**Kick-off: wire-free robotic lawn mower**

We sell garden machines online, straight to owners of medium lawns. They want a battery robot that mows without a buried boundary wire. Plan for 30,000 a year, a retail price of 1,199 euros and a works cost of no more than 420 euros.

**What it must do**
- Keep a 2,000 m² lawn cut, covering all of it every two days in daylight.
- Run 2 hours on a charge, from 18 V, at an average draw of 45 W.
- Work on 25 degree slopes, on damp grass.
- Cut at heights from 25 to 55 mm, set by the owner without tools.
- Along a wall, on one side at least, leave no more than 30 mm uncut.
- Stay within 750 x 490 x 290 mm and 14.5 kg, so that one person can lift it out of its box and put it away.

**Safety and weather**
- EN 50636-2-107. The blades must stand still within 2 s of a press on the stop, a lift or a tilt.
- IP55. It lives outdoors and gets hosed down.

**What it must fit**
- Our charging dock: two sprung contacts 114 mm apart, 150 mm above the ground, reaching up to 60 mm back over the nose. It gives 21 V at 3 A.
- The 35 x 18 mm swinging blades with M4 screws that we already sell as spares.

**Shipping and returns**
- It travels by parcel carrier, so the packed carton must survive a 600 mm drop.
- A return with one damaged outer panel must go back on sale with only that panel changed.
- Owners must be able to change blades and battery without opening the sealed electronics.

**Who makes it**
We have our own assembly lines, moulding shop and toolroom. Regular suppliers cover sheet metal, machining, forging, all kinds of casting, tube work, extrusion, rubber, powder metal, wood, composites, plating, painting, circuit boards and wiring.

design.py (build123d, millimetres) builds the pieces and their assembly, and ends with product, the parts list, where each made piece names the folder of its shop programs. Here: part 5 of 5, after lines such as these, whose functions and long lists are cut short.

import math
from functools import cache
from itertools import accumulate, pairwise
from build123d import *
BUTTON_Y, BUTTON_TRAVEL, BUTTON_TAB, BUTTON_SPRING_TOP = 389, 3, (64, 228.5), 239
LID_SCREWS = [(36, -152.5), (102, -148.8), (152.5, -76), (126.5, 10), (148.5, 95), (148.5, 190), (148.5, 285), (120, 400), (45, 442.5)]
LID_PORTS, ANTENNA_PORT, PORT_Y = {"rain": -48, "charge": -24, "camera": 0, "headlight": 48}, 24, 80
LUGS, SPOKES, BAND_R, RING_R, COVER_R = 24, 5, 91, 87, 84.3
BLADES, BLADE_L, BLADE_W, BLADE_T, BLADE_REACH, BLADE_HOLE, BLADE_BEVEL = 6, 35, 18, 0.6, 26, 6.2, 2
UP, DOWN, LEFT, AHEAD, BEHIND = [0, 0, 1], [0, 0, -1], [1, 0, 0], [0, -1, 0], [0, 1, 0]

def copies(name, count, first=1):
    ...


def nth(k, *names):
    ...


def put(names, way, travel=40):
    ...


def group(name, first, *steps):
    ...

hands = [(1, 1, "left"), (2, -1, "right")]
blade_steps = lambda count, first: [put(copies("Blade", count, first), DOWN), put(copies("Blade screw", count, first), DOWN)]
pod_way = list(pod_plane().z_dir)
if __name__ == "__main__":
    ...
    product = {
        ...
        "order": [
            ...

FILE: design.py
            put(copies("Bumper spring", 2), DOWN), put(copies("Bumper guide", 2), BEHIND, 70),
            put("Cross shaft-1", DOWN), put(copies("Shaft clamp", 2), DOWN), put(copies("Clamp screw", 4), DOWN),
            *[step for k, s, hand in hands for step in (
                group(f"{hand} arm", f"{hand.title()} arm-1", put(f"Inner bush-{k}", (-s, 0, 0)), put(f"Outer bush-{k}", (s, 0, 0)), put(f"Lift magnet-{k}", (-s, 0, 0)),
                      put(nth(k, "Hub stator", "Hub rotor"), (s, 0, 0)), put(f"Axle washer-{k}", (-s, 0, 0)), put(f"Axle screw-{k}", (-s, 0, 0))),
                put(f"@{hand} arm", (s, 0, 0), 90), put(f"Wheel spring-{k}", BEHIND),
                group(f"{hand} cap", f"Pivot cap-{k}", put(f"Pivot seal-{k}", (-s, 0, 0))), put(f"@{hand} cap", (s, 0, 0)), *[put(name, (s, 0, 0)) for name in nth(k, "Pivot washer", "Pivot screw")])],
            # electrics
            put("Nose board-1", UP, 70), put(copies("Nose board screw", 4), UP, 70), put("Main board-1", UP), put(copies("Main board screw", 4), UP),
            put("Battery pad-1", DOWN, 70), put("Battery-1", DOWN, 70), put("Battery strap-1", DOWN), put(copies("Strap screw", 2), DOWN), put("Battery gasket-1", DOWN), group("bay cover", "Battery cover-1", put("Vent membrane-2", UP)), put("@bay cover", DOWN), put(copies("Bay screw", 6), DOWN),
            group("computer", "Heat spreader-1", put("Computer-1", DOWN), put(copies("Computer screw", 4), DOWN)),
            group("lid", "Lid-1", put([*copies("Lid socket", len(LID_PORTS)), "Antenna socket-1"], DOWN), put([*copies("Lid socket nut", len(LID_PORTS)), "Antenna socket nut-1"], UP), put("Display-1", UP),
                  *[put(nth(k, "Stop switch", "Switch plunger"), UP) for k in (1, 2)], put(copies("Switch nut", 2), DOWN), put(["Stem seal-1", *copies("Radio antenna", 2), *copies("Lid magnet", 2), *copies("Rod pad", 2)], DOWN, 100),
                  put("Spreader gasket-1", UP), put("@computer", UP), put(copies("Spreader screw", 4), UP)),
            put("Lid seal-1", UP), put("@lid", UP, 110), put(copies("Lid screw", 2 * len(LID_SCREWS)), UP),
            put("Detent spring-1", UP), put("Detent ball-1", UP), put("Height knob-1", UP), put("Knob screw-1", UP),
            put(copies("Button spring", 2), UP), put("Stop button-1", UP, 50),
            group("hatch", "Hatch-1", put(copies("Hatch magnet", 2), DOWN)), put("@hatch", UP),
            # skirt, cutters and wheels
            group("edge cutter", "Edge guard-1", put(nth(1, "Edge motor", "Edge shaft"), UP), put(copies("Edge motor screw", 3), DOWN)),
            group("skirt", "Skirt-1", put(copies("Wheel brush", 2), DOWN, 60), put(copies("Brush screw", 4), UP), put("Edge pod-1", pod_way), put(copies("Pod screw", 3), [-v for v in pod_way]),
                  put("@edge cutter", DOWN, 70), put(copies("Edge guard screw", 3), DOWN)),
            put("@skirt", DOWN, 120), put(copies("Skirt screw", 6), DOWN, 70), put(copies("Motor plug", 3), DOWN, 10), put("Guard-1", DOWN), put(copies("Guard screw", 4), DOWN),
            group("disc", "Cutting disc-1", put(copies("Blade insert", BLADES), DOWN), put("Disc hub-1", UP), put(copies("Disc screw", 4), DOWN), *blade_steps(BLADES, 1)), put("@disc", DOWN),
            group("edge disc", "Edge disc-1", *blade_steps(2, BLADES + 1)), put("@edge disc", DOWN), put(copies("Shaft washer", 2), DOWN), put(copies("Shaft screw", 2), DOWN),
            put("Edge comb-1", DOWN), put(copies("Comb screw", 3), DOWN),
            *[step for k, s, hand in hands for step in (
                group(f"{hand} wheel", f"Rim-{k}", put(f"Tyre-{k}", (-s, 0, 0), 50)), put(f"@{hand} wheel", (s, 0, 0), 60), put(copies("Rim screw", SPOKES, 1 + (k - 1) * SPOKES), (s, 0, 0)),
                *[put(name, (s, 0, 0)) for name in nth(k, "Wheel cover", "Cover screw", "Hub cap")])],
            # covers
            group("camera", "Camera carrier-1", put([*nth(1, "Camera", "Depth lens", "Emitter window"), *copies("Lens", 2)], AHEAD), put(copies("Camera screw", 2), BEHIND), put("Satellite antenna-1", UP)),
            group("head", "Camera housing-1", put("Camera window-1", AHEAD), put("Camera hood-1", UP), put("Antenna panel-1", UP), put(copies("Hood screw", 4), DOWN, 70),
                  put("@camera", DOWN, 70), put(copies("Carrier screw", 4), DOWN, 70)),
            group("top", "Surround-1", put(copies("Rain electrode", 2), UP), put(copies("Electrode nut", 2), DOWN), put(copies("Head grommet", 2), UP), put("Head seal-1", UP), put("@head", UP), put(copies("Head screw", 4), DOWN)),
            *[group(f"{hand} contact", f"Contact fin-{k}", put(f"Contact holder-{k}", DOWN), put(f"Terminal screw-{k}", (s, 0, 0)), put(f"Terminal nut-{k}", (-s, 0, 0))) for k, s, hand in hands],
            group("cover", "Shell-1", put("Front trim-1", AHEAD, 80), put("Headlight-1", DOWN), put(copies("Trim screw", 4), BEHIND), put("Nose panel-1", AHEAD, 100), put(copies("Nose screw", 4), BEHIND),
                  put("@left contact", DOWN, 70), put("@right contact", DOWN, 70), put(copies("Contact screw", 4), DOWN),
                  put("Rear band-1", BEHIND, 80), put(copies("Band screw", 4), AHEAD), put("@top", UP, 60), put(copies("Surround screw", 6), DOWN)),
            put([*copies("Lid plug", len(LID_PORTS)), "Antenna plug-1"], UP, 10), put("@cover", UP, 160), put(copies("Tower screw", 6), DOWN, 100)],
        "show": [{"move": {"hatch": 90}, "seconds": 0.7}, {"move": {"height knob": 225}, "seconds": 0.9}, {"move": {"hatch": 0}, "seconds": 0.6},
                 {"move": {"roll": 450, "cutting disc": -2160, "edge disc": -2880}, "seconds": 2, "steady": True},
                 {"move": {"roll": 520, "steering": 50, "cutting disc": -3240, "edge disc": -4320}, "seconds": 1, "steady": True},
                 {"move": {"roll": 590, "steering": 0, "cutting disc": -4320, "edge disc": -5760}, "seconds": 1, "steady": True}, {"move": {"stop button": BUTTON_TRAVEL}, "seconds": 0.3}],
        "spec": {"size": [680, 438, 260], "grams": 13100, "volts": 18, "watts": 45, "ip": 55, "run_hours": 2}}
